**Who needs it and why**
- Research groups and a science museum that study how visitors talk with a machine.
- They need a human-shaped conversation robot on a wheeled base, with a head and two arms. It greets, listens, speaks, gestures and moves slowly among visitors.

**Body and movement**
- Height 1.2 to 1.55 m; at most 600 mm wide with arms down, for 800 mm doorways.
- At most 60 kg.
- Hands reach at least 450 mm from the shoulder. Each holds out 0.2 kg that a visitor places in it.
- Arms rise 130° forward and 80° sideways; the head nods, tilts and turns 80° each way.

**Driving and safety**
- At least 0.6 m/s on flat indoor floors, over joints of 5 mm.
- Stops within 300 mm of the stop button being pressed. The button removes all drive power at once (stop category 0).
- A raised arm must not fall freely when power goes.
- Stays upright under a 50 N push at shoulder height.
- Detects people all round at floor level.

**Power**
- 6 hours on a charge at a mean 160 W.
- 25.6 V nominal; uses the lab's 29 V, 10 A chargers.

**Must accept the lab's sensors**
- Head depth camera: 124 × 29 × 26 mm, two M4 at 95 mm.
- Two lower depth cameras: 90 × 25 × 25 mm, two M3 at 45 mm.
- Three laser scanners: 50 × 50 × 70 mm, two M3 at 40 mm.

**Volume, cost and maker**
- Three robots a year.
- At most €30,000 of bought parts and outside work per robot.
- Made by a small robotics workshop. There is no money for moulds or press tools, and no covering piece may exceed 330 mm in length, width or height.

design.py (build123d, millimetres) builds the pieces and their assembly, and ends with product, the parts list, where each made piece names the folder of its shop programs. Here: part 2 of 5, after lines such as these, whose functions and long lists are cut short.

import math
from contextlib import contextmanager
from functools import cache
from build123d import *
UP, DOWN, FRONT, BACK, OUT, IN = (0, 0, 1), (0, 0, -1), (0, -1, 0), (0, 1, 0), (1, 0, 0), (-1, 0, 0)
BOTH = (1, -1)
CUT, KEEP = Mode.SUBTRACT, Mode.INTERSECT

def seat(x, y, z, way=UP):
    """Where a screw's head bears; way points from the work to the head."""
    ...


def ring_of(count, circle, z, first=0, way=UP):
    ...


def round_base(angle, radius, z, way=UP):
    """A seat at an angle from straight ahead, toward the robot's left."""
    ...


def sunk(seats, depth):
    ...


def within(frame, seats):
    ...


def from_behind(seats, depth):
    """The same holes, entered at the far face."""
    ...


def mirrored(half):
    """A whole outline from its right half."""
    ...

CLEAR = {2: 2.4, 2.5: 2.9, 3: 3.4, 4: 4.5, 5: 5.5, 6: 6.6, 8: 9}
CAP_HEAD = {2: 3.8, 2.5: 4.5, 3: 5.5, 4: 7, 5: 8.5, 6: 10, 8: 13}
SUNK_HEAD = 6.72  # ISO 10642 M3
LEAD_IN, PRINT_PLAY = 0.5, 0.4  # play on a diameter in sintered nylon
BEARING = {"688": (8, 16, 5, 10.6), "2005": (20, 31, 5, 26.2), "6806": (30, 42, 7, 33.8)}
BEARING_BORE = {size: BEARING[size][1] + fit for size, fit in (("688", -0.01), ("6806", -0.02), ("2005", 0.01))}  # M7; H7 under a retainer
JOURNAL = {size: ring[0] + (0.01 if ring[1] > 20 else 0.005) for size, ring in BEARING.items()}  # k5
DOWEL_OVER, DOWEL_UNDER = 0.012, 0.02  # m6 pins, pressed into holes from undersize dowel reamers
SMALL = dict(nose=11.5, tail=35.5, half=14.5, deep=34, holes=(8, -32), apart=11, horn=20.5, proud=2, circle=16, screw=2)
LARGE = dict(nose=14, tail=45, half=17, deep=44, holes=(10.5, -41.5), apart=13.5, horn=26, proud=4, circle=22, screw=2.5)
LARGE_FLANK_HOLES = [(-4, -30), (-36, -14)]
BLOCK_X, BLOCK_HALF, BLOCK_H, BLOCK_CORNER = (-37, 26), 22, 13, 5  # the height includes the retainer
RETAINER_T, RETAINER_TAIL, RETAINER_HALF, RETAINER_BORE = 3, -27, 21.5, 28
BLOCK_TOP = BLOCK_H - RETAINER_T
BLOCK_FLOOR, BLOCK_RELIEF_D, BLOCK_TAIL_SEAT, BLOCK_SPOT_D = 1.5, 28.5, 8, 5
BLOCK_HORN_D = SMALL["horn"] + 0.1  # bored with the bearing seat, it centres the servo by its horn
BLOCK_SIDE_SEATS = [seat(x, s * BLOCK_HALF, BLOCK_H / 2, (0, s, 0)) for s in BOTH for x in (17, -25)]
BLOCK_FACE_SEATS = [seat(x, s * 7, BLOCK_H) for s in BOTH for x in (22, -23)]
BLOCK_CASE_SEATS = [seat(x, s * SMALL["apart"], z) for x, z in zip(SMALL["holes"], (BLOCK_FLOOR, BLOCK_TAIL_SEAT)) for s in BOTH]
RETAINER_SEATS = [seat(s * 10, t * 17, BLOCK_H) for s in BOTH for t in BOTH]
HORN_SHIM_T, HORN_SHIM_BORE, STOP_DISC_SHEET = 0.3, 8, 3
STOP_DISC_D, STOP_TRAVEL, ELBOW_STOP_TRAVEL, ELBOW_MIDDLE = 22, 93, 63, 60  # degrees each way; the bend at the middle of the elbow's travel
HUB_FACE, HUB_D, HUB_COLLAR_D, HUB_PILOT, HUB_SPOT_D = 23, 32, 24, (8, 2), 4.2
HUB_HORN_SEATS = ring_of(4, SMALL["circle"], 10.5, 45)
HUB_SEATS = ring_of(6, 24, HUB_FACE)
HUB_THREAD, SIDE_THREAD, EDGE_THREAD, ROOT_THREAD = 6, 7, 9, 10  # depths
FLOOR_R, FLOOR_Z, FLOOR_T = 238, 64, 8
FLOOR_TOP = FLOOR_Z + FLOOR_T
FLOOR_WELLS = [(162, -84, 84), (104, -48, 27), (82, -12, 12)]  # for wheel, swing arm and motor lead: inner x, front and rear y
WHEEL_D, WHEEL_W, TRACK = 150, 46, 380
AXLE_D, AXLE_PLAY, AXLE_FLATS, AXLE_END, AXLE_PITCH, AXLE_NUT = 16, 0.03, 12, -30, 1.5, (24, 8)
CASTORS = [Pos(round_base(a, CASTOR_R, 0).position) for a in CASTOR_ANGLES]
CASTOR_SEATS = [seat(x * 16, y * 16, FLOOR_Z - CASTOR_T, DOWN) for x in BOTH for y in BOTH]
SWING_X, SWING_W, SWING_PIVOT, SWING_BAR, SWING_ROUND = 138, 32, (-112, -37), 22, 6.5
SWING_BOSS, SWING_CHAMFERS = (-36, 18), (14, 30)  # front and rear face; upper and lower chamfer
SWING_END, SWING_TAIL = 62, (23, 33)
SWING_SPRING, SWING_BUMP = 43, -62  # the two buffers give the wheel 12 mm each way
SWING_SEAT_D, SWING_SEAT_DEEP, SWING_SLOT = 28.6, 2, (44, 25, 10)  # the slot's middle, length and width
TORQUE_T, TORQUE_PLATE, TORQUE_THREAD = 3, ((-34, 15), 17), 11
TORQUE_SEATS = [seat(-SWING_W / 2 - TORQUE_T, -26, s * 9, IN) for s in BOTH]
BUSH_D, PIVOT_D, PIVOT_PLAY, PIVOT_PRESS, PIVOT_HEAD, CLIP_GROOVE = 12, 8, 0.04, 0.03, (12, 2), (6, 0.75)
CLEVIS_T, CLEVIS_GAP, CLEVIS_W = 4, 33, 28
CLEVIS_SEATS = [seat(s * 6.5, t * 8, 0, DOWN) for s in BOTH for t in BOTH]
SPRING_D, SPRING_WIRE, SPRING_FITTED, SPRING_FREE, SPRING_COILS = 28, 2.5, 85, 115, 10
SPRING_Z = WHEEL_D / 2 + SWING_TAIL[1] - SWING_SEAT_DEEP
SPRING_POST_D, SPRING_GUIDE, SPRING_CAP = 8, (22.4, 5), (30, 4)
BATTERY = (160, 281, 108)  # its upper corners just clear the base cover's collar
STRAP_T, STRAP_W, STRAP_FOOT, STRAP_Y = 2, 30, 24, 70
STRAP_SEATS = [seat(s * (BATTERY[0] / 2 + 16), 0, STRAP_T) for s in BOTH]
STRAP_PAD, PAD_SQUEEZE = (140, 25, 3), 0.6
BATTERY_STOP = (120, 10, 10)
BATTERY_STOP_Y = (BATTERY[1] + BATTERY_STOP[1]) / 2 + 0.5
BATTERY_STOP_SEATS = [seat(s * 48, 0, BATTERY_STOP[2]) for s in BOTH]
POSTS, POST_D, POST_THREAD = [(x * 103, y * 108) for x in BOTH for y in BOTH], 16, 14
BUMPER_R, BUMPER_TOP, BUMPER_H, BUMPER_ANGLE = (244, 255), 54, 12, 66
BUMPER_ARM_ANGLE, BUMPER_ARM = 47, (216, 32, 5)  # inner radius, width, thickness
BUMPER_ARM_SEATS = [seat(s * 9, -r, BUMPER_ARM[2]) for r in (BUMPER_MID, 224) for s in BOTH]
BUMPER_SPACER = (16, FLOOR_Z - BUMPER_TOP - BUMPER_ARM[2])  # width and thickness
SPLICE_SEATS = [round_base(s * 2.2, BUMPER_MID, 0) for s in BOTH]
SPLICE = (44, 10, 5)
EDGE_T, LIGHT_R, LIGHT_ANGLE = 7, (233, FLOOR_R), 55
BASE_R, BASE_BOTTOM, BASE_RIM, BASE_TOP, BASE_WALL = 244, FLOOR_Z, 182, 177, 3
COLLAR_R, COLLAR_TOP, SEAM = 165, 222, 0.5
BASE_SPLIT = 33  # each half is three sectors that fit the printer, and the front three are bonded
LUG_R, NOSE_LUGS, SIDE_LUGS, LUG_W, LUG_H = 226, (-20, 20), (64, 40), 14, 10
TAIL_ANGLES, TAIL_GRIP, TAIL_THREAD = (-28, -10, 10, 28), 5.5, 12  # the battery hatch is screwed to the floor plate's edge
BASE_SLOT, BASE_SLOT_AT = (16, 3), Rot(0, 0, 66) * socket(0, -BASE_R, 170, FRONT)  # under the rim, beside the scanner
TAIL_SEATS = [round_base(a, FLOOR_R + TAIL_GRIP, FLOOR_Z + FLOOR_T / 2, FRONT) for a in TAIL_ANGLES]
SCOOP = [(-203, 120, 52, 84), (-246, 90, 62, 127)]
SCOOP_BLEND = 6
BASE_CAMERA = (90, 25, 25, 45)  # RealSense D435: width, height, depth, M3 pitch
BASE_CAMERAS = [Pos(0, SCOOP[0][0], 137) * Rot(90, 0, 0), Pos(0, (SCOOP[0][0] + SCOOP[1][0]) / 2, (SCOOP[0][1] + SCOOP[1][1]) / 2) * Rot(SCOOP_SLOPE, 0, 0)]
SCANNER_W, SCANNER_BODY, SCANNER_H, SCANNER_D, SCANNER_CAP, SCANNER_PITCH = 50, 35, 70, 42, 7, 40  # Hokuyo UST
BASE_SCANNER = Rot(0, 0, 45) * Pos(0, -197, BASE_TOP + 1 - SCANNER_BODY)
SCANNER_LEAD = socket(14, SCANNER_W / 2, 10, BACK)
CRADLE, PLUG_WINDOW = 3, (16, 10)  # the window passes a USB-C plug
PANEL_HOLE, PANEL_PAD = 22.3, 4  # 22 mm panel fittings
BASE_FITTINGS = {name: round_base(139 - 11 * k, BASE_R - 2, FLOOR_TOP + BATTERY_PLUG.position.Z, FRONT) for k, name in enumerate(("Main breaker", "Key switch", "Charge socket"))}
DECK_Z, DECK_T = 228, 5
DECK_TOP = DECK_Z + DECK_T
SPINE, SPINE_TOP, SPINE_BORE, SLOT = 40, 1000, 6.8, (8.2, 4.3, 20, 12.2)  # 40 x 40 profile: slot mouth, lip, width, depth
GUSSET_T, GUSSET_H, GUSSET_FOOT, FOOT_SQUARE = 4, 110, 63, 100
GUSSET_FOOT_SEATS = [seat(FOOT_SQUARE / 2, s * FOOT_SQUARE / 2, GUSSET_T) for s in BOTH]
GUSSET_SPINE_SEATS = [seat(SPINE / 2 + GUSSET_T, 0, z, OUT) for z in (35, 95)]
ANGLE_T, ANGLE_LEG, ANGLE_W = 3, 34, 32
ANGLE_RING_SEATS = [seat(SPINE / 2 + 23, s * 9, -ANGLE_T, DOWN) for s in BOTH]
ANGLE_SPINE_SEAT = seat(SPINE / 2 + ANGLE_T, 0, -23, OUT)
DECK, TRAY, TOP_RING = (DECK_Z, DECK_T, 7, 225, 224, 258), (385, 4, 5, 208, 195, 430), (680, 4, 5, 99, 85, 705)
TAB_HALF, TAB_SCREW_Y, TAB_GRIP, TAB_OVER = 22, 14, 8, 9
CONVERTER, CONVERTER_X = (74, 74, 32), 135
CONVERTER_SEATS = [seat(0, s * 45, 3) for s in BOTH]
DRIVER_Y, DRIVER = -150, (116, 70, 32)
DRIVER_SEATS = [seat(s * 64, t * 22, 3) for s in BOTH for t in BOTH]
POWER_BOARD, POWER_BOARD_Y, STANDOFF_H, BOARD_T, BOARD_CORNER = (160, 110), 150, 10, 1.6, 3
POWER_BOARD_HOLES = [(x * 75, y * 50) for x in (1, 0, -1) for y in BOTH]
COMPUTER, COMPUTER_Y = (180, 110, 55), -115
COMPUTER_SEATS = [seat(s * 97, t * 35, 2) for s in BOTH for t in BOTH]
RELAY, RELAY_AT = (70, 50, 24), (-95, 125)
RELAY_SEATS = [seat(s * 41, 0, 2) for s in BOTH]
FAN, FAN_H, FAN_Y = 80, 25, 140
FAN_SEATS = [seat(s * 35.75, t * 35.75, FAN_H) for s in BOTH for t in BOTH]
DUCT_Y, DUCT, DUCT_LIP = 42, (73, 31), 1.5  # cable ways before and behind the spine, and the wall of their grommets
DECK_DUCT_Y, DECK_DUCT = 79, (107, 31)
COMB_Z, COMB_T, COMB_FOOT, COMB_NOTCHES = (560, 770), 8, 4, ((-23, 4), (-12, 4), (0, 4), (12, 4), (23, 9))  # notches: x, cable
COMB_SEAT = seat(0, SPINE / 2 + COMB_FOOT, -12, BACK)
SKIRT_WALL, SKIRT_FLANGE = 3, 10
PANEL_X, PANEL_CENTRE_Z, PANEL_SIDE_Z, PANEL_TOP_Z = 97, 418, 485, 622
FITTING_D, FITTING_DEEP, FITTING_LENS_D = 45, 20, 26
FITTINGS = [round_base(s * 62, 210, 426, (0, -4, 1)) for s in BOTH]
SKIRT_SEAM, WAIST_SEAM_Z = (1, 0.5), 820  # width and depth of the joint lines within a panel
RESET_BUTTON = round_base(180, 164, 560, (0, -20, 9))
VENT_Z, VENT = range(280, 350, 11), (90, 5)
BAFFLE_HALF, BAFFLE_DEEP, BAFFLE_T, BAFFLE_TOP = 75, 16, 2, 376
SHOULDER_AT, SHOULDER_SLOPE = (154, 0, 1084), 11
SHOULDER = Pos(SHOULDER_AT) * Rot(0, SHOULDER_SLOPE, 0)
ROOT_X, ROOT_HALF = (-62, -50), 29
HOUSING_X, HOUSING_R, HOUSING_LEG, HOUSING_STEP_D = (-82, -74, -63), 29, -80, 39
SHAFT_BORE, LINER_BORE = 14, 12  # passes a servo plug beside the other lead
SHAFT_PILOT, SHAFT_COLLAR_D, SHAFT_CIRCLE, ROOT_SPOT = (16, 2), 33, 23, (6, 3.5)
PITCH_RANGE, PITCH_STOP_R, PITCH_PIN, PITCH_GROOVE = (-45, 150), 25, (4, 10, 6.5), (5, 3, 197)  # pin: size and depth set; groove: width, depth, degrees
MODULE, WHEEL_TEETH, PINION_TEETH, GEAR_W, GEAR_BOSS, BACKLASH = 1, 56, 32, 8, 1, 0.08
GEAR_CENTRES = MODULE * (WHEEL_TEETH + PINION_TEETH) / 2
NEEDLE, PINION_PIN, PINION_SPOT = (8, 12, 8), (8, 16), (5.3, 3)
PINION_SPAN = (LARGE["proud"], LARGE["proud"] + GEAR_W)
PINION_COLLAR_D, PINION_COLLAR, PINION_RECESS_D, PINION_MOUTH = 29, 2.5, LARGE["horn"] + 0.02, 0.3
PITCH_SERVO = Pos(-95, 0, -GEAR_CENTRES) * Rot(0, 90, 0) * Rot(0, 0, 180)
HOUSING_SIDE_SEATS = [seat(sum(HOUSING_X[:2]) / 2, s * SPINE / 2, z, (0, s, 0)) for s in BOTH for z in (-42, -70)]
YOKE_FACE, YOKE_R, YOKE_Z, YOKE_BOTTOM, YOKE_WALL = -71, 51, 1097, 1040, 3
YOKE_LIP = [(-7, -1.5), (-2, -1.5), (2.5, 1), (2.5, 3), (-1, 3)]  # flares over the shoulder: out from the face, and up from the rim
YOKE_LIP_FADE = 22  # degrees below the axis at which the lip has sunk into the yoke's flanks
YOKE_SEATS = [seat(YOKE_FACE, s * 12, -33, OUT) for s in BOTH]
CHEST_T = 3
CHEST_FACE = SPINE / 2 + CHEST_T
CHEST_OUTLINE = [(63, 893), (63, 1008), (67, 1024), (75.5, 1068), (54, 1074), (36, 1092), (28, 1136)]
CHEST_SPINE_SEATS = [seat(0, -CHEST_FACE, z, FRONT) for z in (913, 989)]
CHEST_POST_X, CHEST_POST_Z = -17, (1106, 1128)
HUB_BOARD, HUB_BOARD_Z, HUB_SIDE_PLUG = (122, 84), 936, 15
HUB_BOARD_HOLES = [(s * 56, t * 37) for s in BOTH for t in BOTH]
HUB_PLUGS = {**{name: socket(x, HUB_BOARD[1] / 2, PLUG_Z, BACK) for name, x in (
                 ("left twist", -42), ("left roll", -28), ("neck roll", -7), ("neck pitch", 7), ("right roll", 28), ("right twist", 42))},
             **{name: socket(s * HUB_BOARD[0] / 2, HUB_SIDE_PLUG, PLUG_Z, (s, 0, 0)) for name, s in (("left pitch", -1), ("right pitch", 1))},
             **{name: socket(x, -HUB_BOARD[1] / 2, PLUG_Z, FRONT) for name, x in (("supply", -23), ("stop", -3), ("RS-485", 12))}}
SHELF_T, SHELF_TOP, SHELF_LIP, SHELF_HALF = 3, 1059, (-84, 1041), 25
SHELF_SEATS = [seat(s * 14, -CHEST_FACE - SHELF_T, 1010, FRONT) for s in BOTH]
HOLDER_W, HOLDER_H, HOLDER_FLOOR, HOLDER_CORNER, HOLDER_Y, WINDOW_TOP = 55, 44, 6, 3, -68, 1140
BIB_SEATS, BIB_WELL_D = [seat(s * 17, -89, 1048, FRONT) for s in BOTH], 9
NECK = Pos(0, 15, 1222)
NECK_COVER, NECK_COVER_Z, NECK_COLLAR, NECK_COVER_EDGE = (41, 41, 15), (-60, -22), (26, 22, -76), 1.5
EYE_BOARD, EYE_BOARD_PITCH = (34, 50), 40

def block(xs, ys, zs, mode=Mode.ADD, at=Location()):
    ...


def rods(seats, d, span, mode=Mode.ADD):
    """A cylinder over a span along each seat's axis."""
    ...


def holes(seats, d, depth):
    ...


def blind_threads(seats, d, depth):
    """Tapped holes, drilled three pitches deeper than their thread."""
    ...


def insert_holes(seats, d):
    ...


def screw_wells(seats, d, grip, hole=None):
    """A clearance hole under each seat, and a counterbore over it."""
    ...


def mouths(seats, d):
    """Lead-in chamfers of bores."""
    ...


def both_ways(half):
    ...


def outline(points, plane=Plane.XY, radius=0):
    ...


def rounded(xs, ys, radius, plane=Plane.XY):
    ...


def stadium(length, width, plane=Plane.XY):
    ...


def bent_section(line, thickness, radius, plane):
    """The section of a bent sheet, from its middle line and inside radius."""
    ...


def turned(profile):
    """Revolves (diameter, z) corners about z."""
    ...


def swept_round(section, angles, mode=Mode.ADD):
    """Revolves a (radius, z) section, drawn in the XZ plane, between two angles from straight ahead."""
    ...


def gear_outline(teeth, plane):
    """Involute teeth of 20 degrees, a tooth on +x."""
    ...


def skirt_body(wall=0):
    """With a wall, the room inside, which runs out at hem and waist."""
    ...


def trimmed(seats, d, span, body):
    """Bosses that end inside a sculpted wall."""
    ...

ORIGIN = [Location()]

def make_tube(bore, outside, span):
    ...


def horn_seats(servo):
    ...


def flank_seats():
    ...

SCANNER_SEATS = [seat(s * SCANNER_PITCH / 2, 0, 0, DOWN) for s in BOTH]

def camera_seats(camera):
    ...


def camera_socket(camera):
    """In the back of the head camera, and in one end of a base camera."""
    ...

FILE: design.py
def make_cable_tie():
    with BuildPart() as tie:
        extrude(rounded((-BUMPER_R[1] - EDGE_T - 1.2, -BUMPER_R[0] + 1.2), (-BUMPER_H - 1.1, 1.1), 1, Plane.YZ), 2, both=True)
        block((-3, 3), (-BUMPER_R[1] - EDGE_T - 0.02, -BUMPER_R[0] + 0.02), (-BUMPER_H, 0), CUT)
    return tie.part


def make_grommet():
    with BuildPart() as grommet:
        turned([(12, 1), (19, 1), (19, 0), (16, 0), (16, -FLOOR_T), (17.5, -FLOOR_T), (16, -FLOOR_T - 1), (12, -FLOOR_T - 1)])
    return grommet.part


def make_duct_grommet(duct, plate):
    """Edge protection for a cable way; the origin is on the plate's underside."""
    grown = lambda by: (duct[0] + 2 * by, duct[1] + 2 * by)
    with BuildPart() as grommet:
        extrude(stadium(*duct), plate)
        extrude(stadium(*grown(DUCT_LIP), Plane.XY.offset(plate)), DUCT_LIP)
        extrude(stadium(*grown(DUCT_LIP / 2)), -DUCT_LIP)
        extrude(stadium(*grown(-DUCT_LIP)), plate + DUCT_LIP, both=True, mode=CUT)
    return grommet.part


def make_strap_pad():
    with BuildPart() as pad:
        Box(*STRAP_PAD, align=(Align.CENTER, Align.CENTER, Align.MAX))
    return pad.part


def make_floor_light():
    with BuildPart() as strip:
        swept_round(rounded(LIGHT_R, (-4, 0), 0, Plane.XZ), both_ways(LIGHT_ANGLE))
    return strip.part


# ================================================================ Chassis

def on_floor(x, y):
    return Pos(x, y, FLOOR_TOP)


LUG_SEATS = [round_base(a, LUG_R, FLOOR_Z, DOWN) for a in (*NOSE_LUGS, *both_ways(SIDE_LUGS[0]), *(180 + s * a for s in BOTH for a in SIDE_LUGS))]
BUMPER_ARMS = [Rot(0, 0, s * BUMPER_ARM_ANGLE) * Pos(0, 0, BUMPER_TOP) for s in BOTH]
BUMPER_FOOT_SEATS = from_behind([at * s for at in BUMPER_ARMS for s in BUMPER_ARM_SEATS[2:]], BUMPER_ARM[2])
POST_FOOT_SEATS = [seat(x, y, FLOOR_Z, DOWN) for x, y in POSTS]
SPRING_FOOT_SEATS = [seat(s * SWING_X, SWING_SPRING, FLOOR_Z, DOWN) for s in BOTH]
CLEVISES = [Pos(s * SWING_X, SWING_PIVOT[0], FLOOR_Z) * Rot(0, 180, 0) for s in BOTH]


def level(seats, z):
    """Upright holes under these seats, entered at height z."""
    return [seat(s.position.X, s.position.Y, z) for s in seats]


# Tapped and clearance holes of the floor plate, by thread
FLOOR_THREADS = {
    4: level([*(at * s for at in CASTORS for s in CASTOR_SEATS), *(Pos(0, s * BATTERY_STOP_Y) * c for s in BOTH for c in BATTERY_STOP_SEATS),
              *BUMPER_FOOT_SEATS], FLOOR_T),
    5: level([Pos(0, s * STRAP_Y) * c for s in BOTH for c in STRAP_SEATS], FLOOR_T)}
FLOOR_HOLES = {4: level(LUG_SEATS, FLOOR_T), 5: level([*(at * s for at in CLEVISES for s in CLEVIS_SEATS), *SPRING_FOOT_SEATS], FLOOR_T), 6: level(POST_FOOT_SEATS, FLOOR_T)}
FLOOR_EDGE_THREADS = within(Pos(0, 0, -FLOOR_Z) * Rot(0, 0, 180), sunk(TAIL_SEATS, TAIL_GRIP))
LIGHT_LEAD_ANGLE, LIGHT_LEAD_R, EDGE_LEAD = -12, 180, (-176, -110)
FLOOR_CABLE_HOLES = [round_base(LIGHT_LEAD_ANGLE, LIGHT_LEAD_R, FLOOR_T), seat(*EDGE_LEAD, FLOOR_T)]


def make_floor_plate():
    with BuildPart() as plate:
        rods(ORIGIN, 2 * FLOOR_R, (0, FLOOR_T))
        for s in BOTH:
            for x, *ys in FLOOR_WELLS:
                extrude(rounded((s * x, s * (BASE_R + 10)), ys, 6), FLOOR_T, dir=UP, mode=CUT)
        for d, seats in FLOOR_THREADS.items():
            holes(seats, d, FLOOR_T)
        for d, seats in FLOOR_HOLES.items():
            holes(seats, CLEAR[d], FLOOR_T)
        blind_threads(FLOOR_EDGE_THREADS, 4, TAIL_THREAD)
        holes(FLOOR_CABLE_HOLES, 16, FLOOR_T)
    return plate.part


SWING_BORES = [(seat(SWING_W / 2, *SWING_PIVOT, OUT), BUSH_D), (seat(SWING_W / 2, 0, 0, OUT), AXLE_D)]
SWING_SPRING_SEAT = seat(0, SWING_SPRING, SWING_TAIL[1])
SWING_THREADS = [within(Rot(0, turn, 0), sunk(TORQUE_SEATS, TORQUE_T)) for turn in (0, 180)]  # in both faces, for either side
SWING_NOSE, SWING_LOW, SWING_HIGH = SWING_PIVOT[0] - SWING_BAR / 2, SWING_PIVOT[1] - SWING_BAR / 2, SWING_PIVOT[1] + SWING_BAR / 2


def make_swing_arm():
    """A bar under the floor plate, a boss that rises through it, and a tail for the spring above it."""
    (front, rear), (under, top), (upper, lower) = SWING_BOSS, SWING_TAIL, SWING_CHAMFERS
    with BuildPart() as arm:
        with BuildSketch(Plane.YZ) as side:
            Polygon((SWING_NOSE, SWING_LOW), (rear - lower, SWING_LOW), (rear, SWING_LOW + lower), (rear, under), (SWING_END, under), (SWING_END, top),
                    (front + upper, top), (front, top - upper), (front, SWING_HIGH), (SWING_NOSE, SWING_HIGH), align=None)
            fillet(side.vertices().filter_by_position(Axis.X, SWING_NOSE, rear), SWING_ROUND)
        extrude(amount=SWING_W / 2, both=True)
        for at, d in SWING_BORES:
            holes([at], d, SWING_W)
            mouths([at, *from_behind([at], SWING_W)], d)
        for seats in SWING_THREADS:
            blind_threads(seats, 5, TORQUE_THREAD)
        holes([SWING_SPRING_SEAT], SWING_SEAT_D, SWING_SEAT_DEEP)
        extrude(Pos(0, SWING_SLOT[0], under) * Rot(0, 0, 90) * stadium(*SWING_SLOT[1:]), top - under, mode=CUT)
    return arm.part


def make_torque_plate():
    """Keys the axle's two flats to the swing arm; the axle nut clamps both."""
    inner_face = Plane.YZ.offset(-SWING_W / 2 - TORQUE_T)
    with BuildPart() as plate:
        extrude(rounded(TORQUE_PLATE[0], both_ways(TORQUE_PLATE[1]), 5, inner_face), TORQUE_T)
        with BuildSketch(inner_face):
            Circle(AXLE_D / 2 + 0.1)
            Rectangle(2 * AXLE_D, AXLE_FLATS + 0.1, mode=KEEP)
        extrude(amount=TORQUE_T, mode=CUT)
        holes(TORQUE_SEATS, CLEAR[5], TORQUE_T)
    return plate.part


# The clevis is drawn on its back; it hangs under the floor plate.
PIVOT_Z = FLOOR_Z - WHEEL_D / 2 - SWING_PIVOT[1]
CLEVIS_LINE = mirrored([((CLEVIS_GAP + CLEVIS_T) / 2, PIVOT_Z + CLEVIS_W / 2), ((CLEVIS_GAP + CLEVIS_T) / 2, CLEVIS_T / 2)])
CLEVIS_PIN_SEAT = seat(CLEVIS_GAP / 2 + CLEVIS_T, 0, PIVOT_Z, OUT)


def make_clevis():
    with BuildPart() as clevis:
        extrude(bent_section(CLEVIS_LINE, CLEVIS_T, CLEVIS_T, Plane.XZ), CLEVIS_W / 2, both=True)
        fillet(clevis.edges().filter_by(Axis.X).group_by(Axis.Z)[-1], 10)
        holes([CLEVIS_PIN_SEAT], PIVOT_D, CLEVIS_GAP + 2 * CLEVIS_T)
        holes(CLEVIS_SEATS, 5, CLEVIS_T)
    return clevis.part


PIVOT_GRIP = CLEVIS_GAP + 2 * CLEVIS_T + 0.2
PIVOT_LENGTH = PIVOT_GRIP + 3.3
PIVOT_NECK = [(PIVOT_HEAD[0], 0), (PIVOT_D + PIVOT_PRESS, 0), (PIVOT_D + PIVOT_PRESS, CLEVIS_T - 0.3), (PIVOT_D - PIVOT_PLAY, CLEVIS_T)]  # pressed into the first lug


def make_pivot_pin():
    d, (groove, wide) = PIVOT_D - PIVOT_PLAY, CLIP_GROOVE  # groove for DIN 6799
    with BuildPart() as pin:
        turned([(0, -PIVOT_HEAD[1]), (PIVOT_HEAD[0], -PIVOT_HEAD[1]), *PIVOT_NECK, (d, PIVOT_GRIP), (groove, PIVOT_GRIP), (groove, PIVOT_GRIP + wide),
                (d, PIVOT_GRIP + wide), (d, PIVOT_LENGTH - LEAD_IN), (d - 2 * LEAD_IN, PIVOT_LENGTH), (0, PIVOT_LENGTH)])
    return pin.part


def tapped_post(d, high, thread):
    with BuildPart() as post:
        rods(ORIGIN, d, (0, high))
        chamfer(post.edges().filter_by(GeomType.CIRCLE), LEAD_IN)
        blind_threads([seat(0, 0, 0, DOWN), seat(0, 0, high)], thread, POST_THREAD)
    return post.part


SPRING_POST_H = SPRING_Z + SPRING_FITTED - SPRING_GUIDE[1] - FLOOR_TOP
SPRING_CAP_PROFILE = [(SPRING_GUIDE[0] - 2 * LEAD_IN, -SPRING_GUIDE[1]), (SPRING_GUIDE[0], LEAD_IN - SPRING_GUIDE[1]), (SPRING_GUIDE[0], 0), (SPRING_CAP[0], 0), SPRING_CAP]


def make_spring_post():
    return tapped_post(SPRING_POST_D, SPRING_POST_H, 5)


def make_spring_cap():
    """Centres and backs the spring, on top of its post."""
    with BuildPart() as cap:
        turned([(CLEAR[5], -SPRING_GUIDE[1]), *SPRING_CAP_PROFILE, (CLEAR[5], SPRING_CAP[1])])
    return cap.part


def make_wheel_spring():
    return make_tube(SPRING_D - 2 * SPRING_WIRE, SPRING_D, (0, SPRING_FITTED))


STRAP_X = (BATTERY[0] + STRAP_T) / 2 + 0.8
STRAP_TOP = BATTERY[2] + STRAP_PAD[2] - PAD_SQUEEZE
STRAP_LINE = mirrored([(STRAP_X + STRAP_FOOT, STRAP_T / 2), (STRAP_X, STRAP_T / 2), (STRAP_X, STRAP_TOP + STRAP_T / 2)])


def make_battery_strap():
    with BuildPart() as strap:
        extrude(bent_section(STRAP_LINE, STRAP_T, STRAP_T, Plane.XZ), STRAP_W / 2, both=True)
        holes(STRAP_SEATS, CLEAR[5], STRAP_T)
    return strap.part


def make_battery_stop():
    """With the hatch, the plug and the rear stop off and the rear strap slack, the battery slides out backward; the front strap only guides it."""
    with BuildPart() as stop:
        Box(*BATTERY_STOP, align=(Align.CENTER, Align.CENTER, Align.MIN))
        holes(BATTERY_STOP_SEATS, CLEAR[4], BATTERY_STOP[2])
    return stop.part


POST_H = DECK_Z - FLOOR_TOP


def make_deck_post():
    return tapped_post(POST_D, POST_H, 6)


# ================================================================ Bumper and base cover

def make_bumper_arm():
    with BuildPart() as arm:
        extrude(rounded(both_ways(BUMPER_ARM[1] / 2), (-BUMPER_R[1], -BUMPER_ARM[0]), 3), BUMPER_ARM[2])
        holes(BUMPER_ARM_SEATS, CLEAR[4], BUMPER_ARM[2])
    return arm.part


def make_bumper_spacer():
    """Lets the arm pass under the floor light"""
    wide, thickness = BUMPER_SPACER
    with BuildPart() as spacer:
        extrude(rounded(both_ways(BUMPER_ARM[1] / 2), (-BUMPER_ARM[0] - wide, -BUMPER_ARM[0]), 3), thickness)
        holes(level(BUMPER_ARM_SEATS[2:], thickness), CLEAR[4], thickness)
    return spacer.part


BUMPER_THREADS = sunk(within(Rot(0, 0, BUMPER_ARM_ANGLE), BUMPER_ARM_SEATS[:2]), BUMPER_ARM[2])


def make_bumper_bar():
    """The left half of the hoop, from its top; turned over, it is the right half."""
    with BuildPart() as bar:
        swept_round(rounded(BUMPER_R, (-BUMPER_H, 0), 0, Plane.XZ), (0.05, BUMPER_ANGLE))
        holes(BUMPER_THREADS, 4, BUMPER_H)
        holes(SPLICE_SEATS[:1], CLEAR[4], BUMPER_H)
    return bar.part


def make_bumper_splice():
    """Joins the two bars from below"""
    length, width, thickness = SPLICE
    with BuildPart() as splice:
        extrude(Pos(0, SPLICE_SEATS[0].position.Y) * stadium(length, width), -thickness)
        holes(SPLICE_SEATS, 4, thickness)
    return splice.part


def base_section(wall):
    """Half the section of the drum, or of the room inside it."""
    foot, rim, top = BASE_BOTTOM - wall, BASE_RIM - wall, BASE_TOP - wall
    with BuildSketch(Plane.XZ) as section:
        Polygon((0, foot), (BASE_R - wall, foot), (BASE_R - wall, rim), (229 + wall / 2, rim), (224 + wall / 2, top), (COLLAR_R - wall, top),
                (COLLAR_R - wall, COLLAR_TOP + wall), (0, COLLAR_TOP + wall), align=None)
        fillet(section.vertices().group_by(Axis.X)[-1].sort_by(Axis.Y)[-1], 9 - wall)
    return section.sketch


def scoop(wall):
    """The recess for the two cameras; with a wall, its back."""
    ends = []
    for y, floor, low, high in SCOOP:
        flare = (high - low) / (BASE_RIM - floor)
        ends.append(outline(mirrored([(low + wall, floor - wall / 2), (high + wall + 40 * flare, BASE_RIM + 40)]), Plane.XZ.offset(-y - wall), 12 + wall))
    with BuildPart() as recess:
        loft(ends, ruled=True)
    return recess.part


def lug_inserts(angles):
    return [round_base(a, LUG_R, FLOOR_TOP, DOWN) for a in angles]


def base_shell(angles, lugs, recess=False):
    """A sector of the drum, with bonding flanges at its ends and lugs that rest on the floor plate."""
    with BuildPart() as room:
        revolve(base_section(BASE_WALL), Axis.Z)
        for a in angles:
            if abs(a) == BASE_SPLIT:
                block((-3, 3), (-BASE_R, -BASE_R + 12), (BASE_BOTTOM, BASE_RIM), CUT, Rot(0, 0, a))
        if recess:
            add(scoop(BASE_WALL + 1), mode=CUT)
    with BuildPart() as shell:
        swept_round(base_section(0), angles)
        if recess:
            add(scoop(0), mode=CUT)
            fillet(shell.edges(Select.NEW), SCOOP_BLEND)
        add(room.part, mode=CUT)
        block(both_ways(300), (-SEAM, SEAM), (0, 300), CUT)
        for a in lugs:
            lug = [(-BASE_R + 1, FLOOR_TOP), (-LUG_R + 7, FLOOR_TOP), (-LUG_R + 7, FLOOR_TOP + LUG_H), (-BASE_R + 1, FLOOR_TOP + LUG_H + 4)]
            extrude(Rot(0, 0, a) * outline(lug, Plane.YZ), LUG_W / 2, both=True)
        rods(ORIGIN, 2 * (BASE_R - BASE_WALL - 0.5), (FLOOR_Z, FLOOR_TOP), CUT)
        insert_holes(lug_inserts(lugs), 4)
    return shell.part


def make_base_nose():
    width, high, deep, _ = BASE_CAMERA
    with BuildPart() as nose:
        add(base_shell(both_ways(BASE_SPLIT), NOSE_LUGS, recess=True))
        for at in BASE_CAMERAS:
            extrude(stadium(width + 2 * CRADLE, high + 2 * CRADLE, Plane(at).offset(-1)), 1 - deep - CRADLE)
            extrude(stadium(width + 1, high + 1, Plane(at).offset(2)), -deep - 2, mode=CUT)
            holes(within(at, sunk(camera_seats(BASE_CAMERA), -CRADLE)), CLEAR[3], CRADLE)
            block(*(both_ways(size / 2) for size in PLUG_WINDOW), both_ways(2 * CRADLE), CUT, at * camera_socket(BASE_CAMERA))
    return nose.part


def panel_pads(seats):
    """Flat pads for 22 mm fittings."""
    rods(seats, 38, (-PANEL_PAD, 0))
    rods(seats, 32, (0, 10), CUT)
    rods(seats, 34, (-PANEL_PAD - 10, -PANEL_PAD), CUT)
    holes(seats, PANEL_HOLE, PANEL_PAD)


def make_base_tail():
    """The battery hatch. It carries no lead, and its screws come out with the robot standing"""
    with BuildPart() as tail:
        add(base_shell(both_ways(BASE_SPLIT), NOSE_LUGS))
        for a in both_ways(BASE_SPLIT):
            block(both_ways(SEAM), (-BASE_R - 1, 0), (0, DECK_Z), CUT, Rot(0, 0, a))
        for a in TAIL_ANGLES:
            block(both_ways(LUG_W / 2), (-BASE_R + 1, -FLOOR_R + 1), (FLOOR_Z, FLOOR_TOP), at=Rot(0, 0, a))
        rods(ORIGIN, 2 * FLOOR_R, (FLOOR_Z, FLOOR_TOP), CUT)
        rods(TAIL_SEATS, 10, (0, 1), CUT)
        holes(TAIL_SEATS, CLEAR[4], TAIL_GRIP + 1)
    return tail.part


def make_base_side():
    return base_shell((-90, -BASE_SPLIT), [-a for a in SIDE_LUGS])


def make_base_switch_side():
    """Carries the main breaker, the key switch and the charge socket"""
    with BuildPart() as side:
        add(make_base_side())
        panel_pads(within(Rot(0, 0, 180), BASE_FITTINGS.values()))
    return side.part


def make_base_scanner_side():
    inside, outside = both_ways(SCANNER_W / 2 + 0.4), both_ways(SCANNER_W / 2 + CRADLE)
    with BuildPart() as side:
        add(base_shell((BASE_SPLIT, 90), SIDE_LUGS))
        extrude(stadium(*BASE_SLOT, Plane(BASE_SLOT_AT)), -2 * BASE_WALL, mode=CUT)
        extrude(rounded(outside, outside, 6, Plane(BASE_SCANNER).offset(-CRADLE)), CRADLE + SCANNER_BODY - 2)
        extrude(rounded(inside, inside, 4, Plane(BASE_SCANNER)), SCANNER_H, mode=CUT)
        holes(within(BASE_SCANNER, sunk(SCANNER_SEATS, -CRADLE)), CLEAR[3], CRADLE)
        # The plug goes through the window, and the fixed lead follows down the slot
        block((-8, 8), (-7, 7), (-1, CRADLE + 1), CUT, BASE_SCANNER * SCANNER_LEAD)
        block((-3.5, 3.5), (0, SCANNER_BODY), (-1, 6), CUT, BASE_SCANNER * SCANNER_LEAD)
    return side.part


# ================================================================ Deck, spine and skirt frame

def tab_line(ring):
    z, t, _, _, face, screws = ring
    return mirrored([(face - t / 2, screws + TAB_OVER - z), (face - t / 2, t / 2)])


def tab_seats(ring):
    """On the outer faces of the tabs, in the robot's coordinates."""
    return [seat(s * ring[4], t * TAB_SCREW_Y, ring[5], (s, 0, 0)) for t in (-1, 1) for s in BOTH]


def skirt_ring(ring):
    """A round plate with a tab turned up at each side."""
    z, t, bend, radius, face, _ = ring
    with BuildPart() as plate:
        rods(ORIGIN, 2 * radius, (0, t))
        block(both_ways(face - 2 * t - bend - 4), both_ways(radius), (0, t), KEEP)
        extrude(bent_section(tab_line(ring), t, bend, Plane.XZ), TAB_HALF, both=True)
        holes(within(Pos(0, 0, -z), tab_seats(ring)), 4, t)
    return plate.part


def cable_ways(duct, y, t):
    for s in BOTH:
        extrude(Pos(0, s * y) * stadium(*duct), t, mode=CUT)


TRAY_AIR = (125, 45)
DECK_THREADS = {3: [seat(x, y + POWER_BOARD_Y, DECK_T) for x, y in POWER_BOARD_HOLES],
                4: level([*(Pos(s * CONVERTER_X, 0) * c for s in BOTH for c in CONVERTER_SEATS), *within(Pos(0, DRIVER_Y), DRIVER_SEATS)], DECK_T)}
RING_THREADS = level([Rot(0, 0, a) * s for a in (0, 180) for s in ANGLE_RING_SEATS], TRAY[1])
TRAY_THREADS = level(within(Pos(0, COMPUTER_Y), COMPUTER_SEATS) + within(Pos(0, FAN_Y), FAN_SEATS) + within(Pos(*RELAY_AT), RELAY_SEATS), TRAY[1])


def make_deck():
    with BuildPart() as deck:
        add(skirt_ring(DECK))
        cable_ways(DECK_DUCT, DECK_DUCT_Y, DECK_T)
        holes([seat(x, y, DECK_T) for x, y in POSTS] + level([Rot(0, 0, a) * s for a in (0, 180) for s in GUSSET_FOOT_SEATS], DECK_T), CLEAR[6], DECK_T)
        holes([seat(0, 0, DECK_T)], CLEAR[8], DECK_T)
        for d, seats in DECK_THREADS.items():
            holes(seats, d, DECK_T)
    return deck.part


def spine_ring(ring):
    with BuildPart() as plate:
        add(skirt_ring(ring))
        extrude(rounded(both_ways(SPINE / 2 + 0.5), both_ways(SPINE / 2 + 0.5), 1), ring[1], mode=CUT)
        cable_ways(DUCT, DUCT_Y, ring[1])
        holes(RING_THREADS, 4, ring[1])
    return plate.part


def make_tray():
    with BuildPart() as tray:
        add(spine_ring(TRAY))
        holes(TRAY_THREADS, 4, TRAY[1])
        holes([seat(0, FAN_Y, TRAY[1])], FAN - 4, TRAY[1])
        holes([seat(s * TRAY_AIR[0], TRAY_AIR[1], TRAY[1]) for s in BOTH], 80, TRAY[1])
    return tray.part


def make_top_ring():
    return spine_ring(TOP_RING)


def spine_outline():
    """Corners of the profile, with a T-slot in each face."""
    mouth, lip, wide, deep = SLOT
    half = SPINE / 2
    slot = [(mouth / 2, half), (mouth / 2, half - lip), (wide / 2, half - lip), (wide / 2, half - lip - 2), (mouth / 2, half - deep)]
    side = [(half, half - 2), (half - 2, half), *mirrored(slot)]
    return [(c * u - s * v, s * u + c * v) for c, s in ((1, 0), (0, 1), (-1, 0), (0, -1)) for u, v in side]


SPINE_THREAD = 20


def make_spine():
    with BuildPart() as spine:
        extrude(outline(spine_outline()), SPINE_TOP - DECK_TOP)
        rods(ORIGIN, SPINE_BORE, (0, SPINE_TOP), CUT)
        holes([seat(0, 0, 0, DOWN)], 8, SPINE_THREAD)
    return spine.part


GUSSET_LINE = [((SPINE + GUSSET_T) / 2, GUSSET_H), ((SPINE + GUSSET_T) / 2, GUSSET_T / 2), (GUSSET_FOOT, GUSSET_T / 2)]

def make_gusset():
    half = FOOT_SQUARE / 2 + 11
    with BuildPart() as gusset:
        extrude(bent_section(GUSSET_LINE, GUSSET_T, GUSSET_T + 1, Plane.XZ), half, both=True)
        extrude(outline(mirrored([(half, 0), (half, 26), (SPINE / 2, GUSSET_H)]), Plane.YZ), GUSSET_FOOT, mode=KEEP)
        holes(GUSSET_FOOT_SEATS + GUSSET_SPINE_SEATS, CLEAR[6], GUSSET_T)
    return gusset.part


ANGLE_LINE = [((SPINE + ANGLE_T) / 2, -ANGLE_LEG), ((SPINE + ANGLE_T) / 2, -ANGLE_T / 2), (SPINE / 2 + ANGLE_LEG, -ANGLE_T / 2)]


def make_ring_angle():
    with BuildPart() as angle:
        extrude(bent_section(ANGLE_LINE, ANGLE_T, ANGLE_T + 1, Plane.XZ), ANGLE_W / 2, both=True)
        holes(ANGLE_RING_SEATS, CLEAR[4], ANGLE_T)
        holes([ANGLE_SPINE_SEAT], CLEAR[6], ANGLE_T)
    return angle.part


def make_cable_comb():
    """Stands on the spine and grips the rising cables, so that none hangs on its plug."""
    xs, foot = (COMB_NOTCHES[0][0] - 8, COMB_NOTCHES[-1][0] + 8), (SPINE / 2, SPINE / 2 + COMB_FOOT)
    with BuildPart() as comb:
        extrude(rounded(xs, (foot[0], DUCT_Y + 5), 1.5), COMB_T)
        block(both_ways(-COMB_SEAT.position.Z), foot, (2 * COMB_SEAT.position.Z, 0))
        holes([COMB_SEAT], CLEAR[6], COMB_FOOT)
        for x, d in COMB_NOTCHES:
            rods([seat(x, DUCT_Y, 0)], d, (0, COMB_T), CUT)
            block((x - 0.4 * d, x + 0.4 * d), (DUCT_Y, DUCT_Y + 5), (0, COMB_T), CUT)
    return comb.part


def make_board(size, places, d=3.2):
    with BuildPart() as board:
        extrude(rounded(both_ways(size[0] / 2), both_ways(size[1] / 2), BOARD_CORNER), BOARD_T)
        holes([seat(x, y, BOARD_T) for x, y in places], d, BOARD_T)
    return board.part


def make_power_board():
    return make_board(POWER_BOARD, POWER_BOARD_HOLES)


def make_hub_board():
    pegs = sunk([at for name, at in HUB_PLUGS.items() if name not in ("supply", "stop", "RS-485")], 4.7)  # Molex Micro-Fit 43045
    with BuildPart() as board:
        add(make_board(HUB_BOARD, HUB_BOARD_HOLES))
        holes(level(pegs, BOARD_T), 3, BOARD_T)
    return board.part


EYE_BOARD_HOLES = [(0, s * EYE_BOARD_PITCH / 2) for s in BOTH]


def make_eye_board():
    return make_board(EYE_BOARD, EYE_BOARD_HOLES)


# ================================================================ Skirt: two halves, each bonded from seven panels

def joint_lines(xs, zs):
    """Fine grooves in the skirt's face, upright at xs and level at zs."""
    wide, deep = SKIRT_SEAM
    with BuildPart() as lines:
        for x in xs:
            block((x - wide / 2, x + wide / 2), (-BESIDE, 0), (BELOW, ABOVE))
        for z in zs:
            block(both_ways(BESIDE), (-BESIDE, 0), (z - wide / 2, z + wide / 2))
        add(skirt_body(deep), mode=CUT)
    return lines.part


def skirt_panel(xs, zs, rings=(), lines=None):
    """The part of the front half between two planes of x and two of z, flanged along its bonded edges."""
    flange, grooves = SKIRT_WALL, lines and joint_lines(*lines)
    with BuildPart() as room:
        block((xs[0] + flange, xs[1] - flange), (-300, -SEAM - flange), (zs[0] + flange, zs[1] - flange))
        add(skirt_body(SKIRT_WALL), mode=KEEP)
    screws = [s for ring in rings for s in tab_seats(ring)[:2] if xs[0] < s.position.X < xs[1]]
    bosses = screws and trimmed(screws, 13, (0, 40), skirt_body(1))
    with BuildPart() as panel:
        block(xs, (-300, -SEAM), zs)
        add(skirt_body(), mode=KEEP)
        add(skirt_body(SKIRT_FLANGE), mode=CUT)
        add(room.part, mode=CUT)
        if lines:
            add(grooves, mode=CUT)
        if screws:
            add(bosses)
            screw_wells(sunk(screws, -TAB_GRIP), 4, TAB_GRIP)
    return panel.part


BELOW, ABOVE, BESIDE = 200, 900, 300


def make_skirt_top():
    return skirt_panel(both_ways(BESIDE), (PANEL_TOP_Z, ABOVE), [TOP_RING], ((), [WAIST_SEAM_Z]))


def make_skirt_belly():
    return skirt_panel(both_ways(PANEL_X), (PANEL_CENTRE_Z, PANEL_TOP_Z), lines=([0], ()))


def make_skirt_back():
    """Carries the reset button"""
    with BuildPart() as panel:
        add(make_skirt_belly())
        panel_pads([Rot(0, 0, 180) * RESET_BUTTON])
    return panel.part


def make_skirt_apron():
    return skirt_panel(both_ways(PANEL_X), (BELOW, PANEL_CENTRE_Z))


def make_skirt_vent():
    """Lets cooling air in under the fan. Behind the slots is a pocket that is open only at its top, so nothing that is posted reaches the power board"""
    sill = VENT_Z[0] - VENT[1] / 2
    with BuildPart() as room:
        block(both_ways(BAFFLE_HALF - BAFFLE_T), (-BESIDE, 0), (sill - BAFFLE_T, BAFFLE_TOP))
        add(skirt_body(BAFFLE_DEEP), mode=CUT)
    with BuildPart() as baffle:
        block(both_ways(BAFFLE_HALF), (-BESIDE, 0), (sill - 2 * BAFFLE_T, BAFFLE_TOP))
        add(skirt_body(1), mode=KEEP)
        add([skirt_body(BAFFLE_DEEP + BAFFLE_T), room.part], mode=CUT)
    with BuildPart() as panel:
        add(make_skirt_apron())
        for z in VENT_Z:
            extrude(Pos(0, 0, z) * stadium(*VENT, Plane.XZ), BESIDE, mode=CUT)
        add(baffle.part)
    return panel.part


def make_skirt_hip(side):
    return skirt_panel(sorted((side * PANEL_X, side * BESIDE)), (PANEL_SIDE_Z, PANEL_TOP_Z))


def make_skirt_flank(side):
    return skirt_panel(sorted((side * PANEL_X, side * BESIDE)), (BELOW, PANEL_SIDE_Z), [DECK, TRAY], ((), [PANEL_CENTRE_Z]))


def make_skirt_port(side):
    at = [FITTINGS[side < 0]]
    sleeve = trimmed(at, FITTING_D + 5, (-10, 0), skirt_body(1))
    with BuildPart() as panel:
        add(make_skirt_flank(side))
        add(sleeve)
        rods(at, FITTING_D + PRINT_PLAY, (-11, 10), CUT)
    return panel.part


def make_skirt_fitting():
    bore = FITTING_LENS_D + PRINT_PLAY
    with BuildPart() as cup:
        turned([(FITTING_D, 1), (FITTING_D - 4, 1), (FITTING_D - 10, -12), (bore, -12), (bore, -FITTING_DEEP),
                (FITTING_LENS_D + 5, -FITTING_DEEP), (FITTING_LENS_D + 5, -15), (FITTING_D, -15)])
    return cup.part


# ================================================================ Joint module

HUB_JOURNAL = BLOCK_TOP - BEARING["2005"][2]
BLOCK_THREADS = level(BLOCK_FACE_SEATS + RETAINER_SEATS, BLOCK_TOP)


def make_bearing_block():
    """Hub, bearing and stop disc lift out of it as one, which frees the servo's screws."""
    top = [seat(0, 0, BLOCK_TOP)]
    with BuildPart() as body:
        extrude(rounded(BLOCK_X, both_ways(BLOCK_HALF), BLOCK_CORNER), BLOCK_TOP)
        holes(top, BEARING_BORE["2005"], BLOCK_TOP - HUB_JOURNAL)
        mouths(top, BEARING_BORE["2005"])
        holes(top, BLOCK_RELIEF_D, BLOCK_TOP - BLOCK_FLOOR)
        holes(top, BLOCK_HORN_D, BLOCK_TOP)
        holes(BLOCK_CASE_SEATS, CLEAR[2.5], BLOCK_TOP)
        rods(BLOCK_CASE_SEATS, BLOCK_SPOT_D, (0, BLOCK_TOP), CUT)
        holes(BLOCK_THREADS, 3, BLOCK_TOP)
        blind_threads(BLOCK_SIDE_SEATS, 3, SIDE_THREAD)
    return body.part


def countersunk(seats, wall):
    holes(seats, CLEAR[3], wall)
    with Locations(*sunk(seats, SUNK_HEAD / 4)):
        Cone(0, SUNK_HEAD / 2, SUNK_HEAD / 2, mode=CUT)


def make_bearing_retainer():
    """Clamps the outer ring in the block."""
    with BuildPart() as plate:
        extrude(rounded((RETAINER_TAIL, BLOCK_X[1]), both_ways(RETAINER_HALF), BLOCK_CORNER, Plane.XY.offset(BLOCK_TOP)), RETAINER_T)
        holes([seat(0, 0, BLOCK_H)], RETAINER_BORE, RETAINER_T)
        holes(BLOCK_FACE_SEATS, CLEAR[3], RETAINER_T)
        countersunk(RETAINER_SEATS, RETAINER_T)
    return plate.part


HORN_SHIM_TOP = SMALL["proud"] + HORN_SHIM_T
STOP_DISC_T, STOP_DISC_SEAT = HUB_JOURNAL - HORN_SHIM_TOP, seat(0, 0, HORN_SHIM_TOP, DOWN)


def make_horn_shim():
    with BuildPart() as shim:
        add(make_tube(HORN_SHIM_BORE, STOP_DISC_D, (SMALL["proud"], HORN_SHIM_TOP)))
        holes(level(HUB_HORN_SEATS, HORN_SHIM_TOP), CLEAR[2], HORN_SHIM_T)
    return shim.part


def stop_disc(travel):
    """Lies between shim and hub, and clamps the inner ring. Its lug meets the heads of the servo's two front screws."""
    head = BLOCK_CASE_SEATS[0].position
    half = math.pi - math.atan2(head.Y, head.X) - math.asin(CAP_HEAD[2.5] / 2 / math.hypot(head.X, head.Y)) - math.radians(travel)
    with BuildPart() as disc:
        with BuildSketch(Plane.XY.offset(HORN_SHIM_TOP)):
            Circle(BEARING["2005"][3] / 2)
            Polygon((0, 0), *((-HUB_D * math.cos(half), s * HUB_D * math.sin(half)) for s in BOTH), align=None, mode=KEEP)
            Circle(STOP_DISC_D / 2)
        extrude(amount=STOP_DISC_T)
        holes(level(HUB_HORN_SEATS, HUB_JOURNAL), CLEAR[2], STOP_DISC_T)
        countersunk([STOP_DISC_SEAT], STOP_DISC_T)
    return disc.part


def make_stop_disc():
    return stop_disc(STOP_TRAVEL)


def make_elbow_stop_disc():
    return stop_disc(ELBOW_STOP_TRAVEL)


HUB = [(JOURNAL["2005"] - LEAD_IN, HUB_JOURNAL), (JOURNAL["2005"], HUB_JOURNAL + LEAD_IN), (JOURNAL["2005"], BLOCK_TOP), (HUB_COLLAR_D, BLOCK_TOP),
       (HUB_COLLAR_D, BLOCK_H + 1), (HUB_D, BLOCK_H + 1), (HUB_D, HUB_FACE),
       (HUB_PILOT[0], HUB_FACE), (HUB_PILOT[0], HUB_FACE + HUB_PILOT[1] - LEAD_IN), (HUB_PILOT[0] - 2 * LEAD_IN, HUB_FACE + HUB_PILOT[1])]


def make_output_hub():
    with BuildPart() as hub:
        turned([(0, HUB[0][1]), *HUB, (0, HUB[-1][1])])
        holes(HUB_HORN_SEATS, CLEAR[2], HUB_FACE)
        rods(HUB_HORN_SEATS, HUB_SPOT_D, (0, HUB_FACE), CUT)
        blind_threads(HUB_SEATS + sunk([STOP_DISC_SEAT], STOP_DISC_T), 3, HUB_THREAD)
    return hub.part


def hub_mount(module, grip):
    """The pilot hole and screw holes of whatever a hub carries."""
    rods([module], HUB_PILOT[0] + 0.3, (HUB_FACE - 1, HUB_FACE + grip), CUT)
    holes(within(module, sunk(HUB_SEATS, -grip)), CLEAR[3], grip + 1)


# ================================================================ Chest

PITCH_SERVO_SEATS = within(SHOULDER * PITCH_SERVO, flank_seats())


def chest_seats(seats):
    """Holes of the front chest plate, before these seats and their mirror images."""
    places = {(round(s * at.position.X, 3), round(at.position.Z, 3)) for at in seats for s in BOTH}
    return [seat(x, -CHEST_FACE, z, FRONT) for x, z in sorted(places)]


CHEST_POST_SEATS = [seat(CHEST_POST_X, s * CHEST_FACE, z, (0, s, 0)) for s in BOTH for z in CHEST_POST_Z]
CHEST_THREADS = chest_seats([seat(x, 0, HUB_BOARD_Z + z) for x, z in HUB_BOARD_HOLES] + SHELF_SEATS)
CHEST_SERVO_HOLES = chest_seats(PITCH_SERVO_SEATS)


def make_chest_plate():
    with BuildPart() as plate:
        extrude(outline(mirrored(CHEST_OUTLINE), Plane.XZ.offset(SPINE / 2), 4), CHEST_T)
        holes(CHEST_SPINE_SEATS, CLEAR[6], CHEST_T)
        holes(chest_seats(within(SHOULDER, HOUSING_SIDE_SEATS) + CHEST_POST_SEATS), CLEAR[4], CHEST_T)
        holes(CHEST_SERVO_HOLES, CLEAR[2.5], CHEST_T)
        holes(CHEST_THREADS, 3, CHEST_T)
    return plate.part


SHIM_T = SPINE / 2 - LARGE["half"]


def make_servo_shim():
    """Lies between a flank of the pitch servo and a chest plate."""
    (x0, z0), (x1, z1) = LARGE_FLANK_HOLES
    with BuildPart() as shim:
        extrude(rounded((x1 - 6, x0 + 6), (z0 - 6, z1 + 6), 3, Plane.XZ.offset(LARGE["half"])), SHIM_T)
        holes(sunk(flank_seats()[2:], -SHIM_T), CLEAR[2.5], SHIM_T)
    return shim.part


HOUSING_ENDS = [seat(HOUSING_X[2], 0, 0, OUT), seat(HOUSING_X[0], 0, 0, IN)]
PINION_PIN_SEAT = seat(HOUSING_X[1], 0, -GEAR_CENTRES, OUT)
PITCH_PIN_SEATS = [Rot(-s * sum(PITCH_RANGE) / 2, 0, 0) * seat(HOUSING_X[2], 0, PITCH_STOP_R, OUT) for s in BOTH]  # one for each side


def make_shoulder_housing():
    outside, width = BEARING_BORE["6806"], BEARING["6806"][2]
    with BuildPart() as housing:
        rods([seat(0, 0, 0, OUT)], 2 * HOUSING_R, (HOUSING_X[0], HOUSING_X[2]))
        block(HOUSING_X[:2], both_ways(SPINE / 2), (HOUSING_LEG, 0))
        fillet([e for e in housing.edges().filter_by(Axis.X) if abs(abs(e.center().Y) - SPINE / 2) < 0.01 and e.center().Z > HOUSING_LEG + 1], 8)
        holes(HOUSING_ENDS, outside, width)
        mouths(HOUSING_ENDS, outside)
        holes(HOUSING_ENDS[:1], HOUSING_STEP_D, HOUSING_X[2] - HOUSING_X[0])
        holes([PINION_PIN_SEAT], PINION_PIN[0] - DOWEL_UNDER, HOUSING_X[1] - HOUSING_X[0])
        holes(PITCH_PIN_SEATS, PITCH_PIN[0] - DOWEL_UNDER, PITCH_PIN[2] + 1)
        holes(PITCH_PIN_SEATS, PITCH_PIN[0] - 0.3, PITCH_PIN[2] + 2)
        holes(sunk(YOKE_SEATS, YOKE_WALL), 3, HOUSING_X[1] - HOUSING_X[0])
        blind_threads(HOUSING_SIDE_SEATS, 4, EDGE_THREAD)
    return housing.part


# Shaft and wheel are drawn along z, which lies on the pitch axis.
ON_PITCH_AXIS = Rot(0, 90, 0)
SHAFT_SEATS = ring_of(4, SHAFT_CIRCLE, ROOT_X[1] - ROOT_SPOT[1], 45)
SHAFT = [(SHAFT_PILOT[0] - 0.05, HOUSING_X[0] - SHAFT_PILOT[1]), (SHAFT_PILOT[0] - 0.05, HOUSING_X[0]), (JOURNAL["6806"] - 2 * LEAD_IN, HOUSING_X[0]),
         (JOURNAL["6806"], HOUSING_X[0] + LEAD_IN), (JOURNAL["6806"], HOUSING_X[2]), (SHAFT_COLLAR_D, HOUSING_X[2]), (SHAFT_COLLAR_D, ROOT_X[0]),
         (SHAFT_PILOT[0] - 0.05, ROOT_X[0]), (SHAFT_PILOT[0] - 0.05, ROOT_X[0] + SHAFT_PILOT[1])]


GEAR_SEATS = ring_of(4, SHAFT_CIRCLE, HOUSING_X[0], 45)
WHEEL_SEATS = ring_of(2, SHAFT_CIRCLE, HOUSING_X[0] - GEAR_BOSS - GEAR_W, 0, DOWN)  # these two hold the wheel while the root is off
SHAFT_THREADS, SHAFT_THREAD = sunk(WHEEL_SEATS, GEAR_BOSS + GEAR_W), 8
PINION_SEATS = sunk(horn_seats(LARGE), PINION_SPOT[1] - GEAR_W)
PINION_RIM = PINION_SPAN[0] - PINION_COLLAR
PINION_RECESS = [(PINION_RECESS_D + 2 * PINION_MOUTH, PINION_RIM), (PINION_RECESS_D, PINION_RIM + PINION_MOUTH), (PINION_RECESS_D, PINION_SPAN[0])]


def make_shoulder_shaft():
    with BuildPart() as shaft:
        turned([(SHAFT_BORE, SHAFT[0][1]), *SHAFT, (SHAFT_BORE, SHAFT[-1][1])])
        holes(SHAFT_SEATS, CLEAR[3], 40)
        blind_threads(SHAFT_THREADS, 3, SHAFT_THREAD)
    return shaft.part


def make_shoulder_wheel():
    top = [seat(0, 0, HOUSING_X[0])]
    with BuildPart() as wheel:
        extrude(Rot(0, 0, 180 / WHEEL_TEETH) * gear_outline(WHEEL_TEETH, Plane.XY.offset(HOUSING_X[0] - GEAR_BOSS)), GEAR_W, dir=DOWN)
        rods(top, SHAFT_COLLAR_D, (-GEAR_BOSS, 0))
        holes(top, SHAFT_PILOT[0], GEAR_BOSS + GEAR_W)
        mouths(top, SHAFT_PILOT[0])
        holes(GEAR_SEATS, 3, GEAR_BOSS + GEAR_W)
        holes(WHEEL_SEATS, CLEAR[3], GEAR_BOSS + GEAR_W)
    return wheel.part


def make_shoulder_pinion():
    """Centred on the servo's standard horn, and screwed to it."""
    top = [seat(0, 0, PINION_SPAN[1])]
    with BuildPart() as pinion:
        extrude(gear_outline(PINION_TEETH, Plane.XY.offset(PINION_SPAN[0])), GEAR_W, dir=UP)
        turned([(PINION_COLLAR_D, PINION_SPAN[0]), (PINION_COLLAR_D, PINION_RIM), *PINION_RECESS])
        holes(top, NEEDLE[1], GEAR_W)
        mouths(top, NEEDLE[1])
        holes(PINION_SEATS, CLEAR[2.5], GEAR_W)
        rods(PINION_SEATS, PINION_SPOT[0], (0, PINION_SPOT[1]), CUT)
    return pinion.part


SHELF_LINE = [(-CHEST_FACE - SHELF_T / 2, SHELF_SEATS[0].position.Z - 9), (-CHEST_FACE - SHELF_T / 2, SHELF_TOP - SHELF_T / 2),
              (SHELF_LIP[0] + SHELF_T / 2, SHELF_TOP - SHELF_T / 2), (SHELF_LIP[0] + SHELF_T / 2, SHELF_LIP[1])]
HOLDER = Pos(0, HOLDER_Y, SHELF_TOP)
BIB_GRIP = SHELF_LIP[0] - BIB_SEATS[0].position.Y


def make_scanner_shelf():
    with BuildPart() as shelf:
        extrude(bent_section(SHELF_LINE, SHELF_T, SHELF_T, Plane.YZ), SHELF_HALF, both=True)
        holes(SHELF_SEATS, CLEAR[3], SHELF_T)
        holes(within(HOLDER, sunk(SCANNER_SEATS, -SHELF_T)), CLEAR[3], SHELF_T)
        holes(sunk(BIB_SEATS, BIB_GRIP), 3, SHELF_T)
    return shelf.part


# ================================================================ Torso covers

def make_scanner_holder():
    inside, outside = both_ways(SCANNER_W / 2 + 0.3), both_ways(HOLDER_W / 2)
    with BuildPart() as holder:
        block(outside, outside, (0, HOLDER_H))
        chamfer(holder.edges().filter_by(Axis.Z), HOLDER_CORNER)
        chamfer(holder.edges().group_by(Axis.Z)[0], HOLDER_CORNER / 2)
        extrude(rounded(inside, inside, 3, Plane.XY.offset(HOLDER_FLOOR)), HOLDER_H, mode=CUT)
        holes(SCANNER_SEATS, CLEAR[3], HOLDER_FLOOR)
        block((-6, 6), (inside[1] - 1, outside[1]), (HOLDER_FLOOR + 2, HOLDER_H), CUT, Pos(SCANNER_LEAD.position.X, 0))
    return holder.part


def make_yoke_left():
    def arch(r):
        with BuildSketch(Plane.YZ.offset(SEAM / 2)) as section:
            with Locations((0, YOKE_Z)):
                Circle(r)
                Rectangle(2 * r, YOKE_Z - YOKE_BOTTOM + YOKE_R - r, align=(Align.CENTER, Align.MAX))
        return section.sketch

    with BuildPart() as room:
        extrude(arch(YOKE_R - YOKE_WALL), SHOULDER_AT[0])
        block((YOKE_FACE - YOKE_WALL, 50), both_ways(99), both_ways(99), CUT, SHOULDER)
    with BuildPart() as yoke:
        extrude(arch(YOKE_R), SHOULDER_AT[0])
        block((YOKE_FACE, 50), both_ways(99), both_ways(99), CUT, SHOULDER)
        lip = outline([(YOKE_FACE + x, YOKE_R + r) for x, r in YOKE_LIP], Plane(SHOULDER * Rot(-YOKE_LIP_FADE, 0, 0)), 0.8)
        revolve(lip, Axis.X.located(SHOULDER), 180 + 2 * YOKE_LIP_FADE)
        add(room.part, mode=CUT)
        block((0, HOLDER_W / 2 + 4), (-YOKE_R, -CHEST_FACE - 4), (YOKE_BOTTOM, WINDOW_TOP + 10), CUT)
        block((0, HOLDER_W / 2 + 4), (CHEST_FACE + 4, YOKE_R), (YOKE_BOTTOM, YOKE_Z + 20), CUT)
        block((0, NECK_COLLAR[0] + 1), both_ways(NECK_COLLAR[1] + 1), (-100, 0), CUT, NECK)
        rods([SHOULDER * seat(YOKE_FACE, 0, 0, OUT)], 2 * HOUSING_R + 0.6, (-YOKE_WALL - 1, 1), CUT)
        holes(within(SHOULDER, YOKE_SEATS), CLEAR[3], YOKE_WALL)
    return yoke.part


def make_yoke_right():
    with BuildPart() as yoke:
        add(make_yoke_left())
        mirror(about=Plane.YZ, mode=Mode.REPLACE)
    return yoke.part
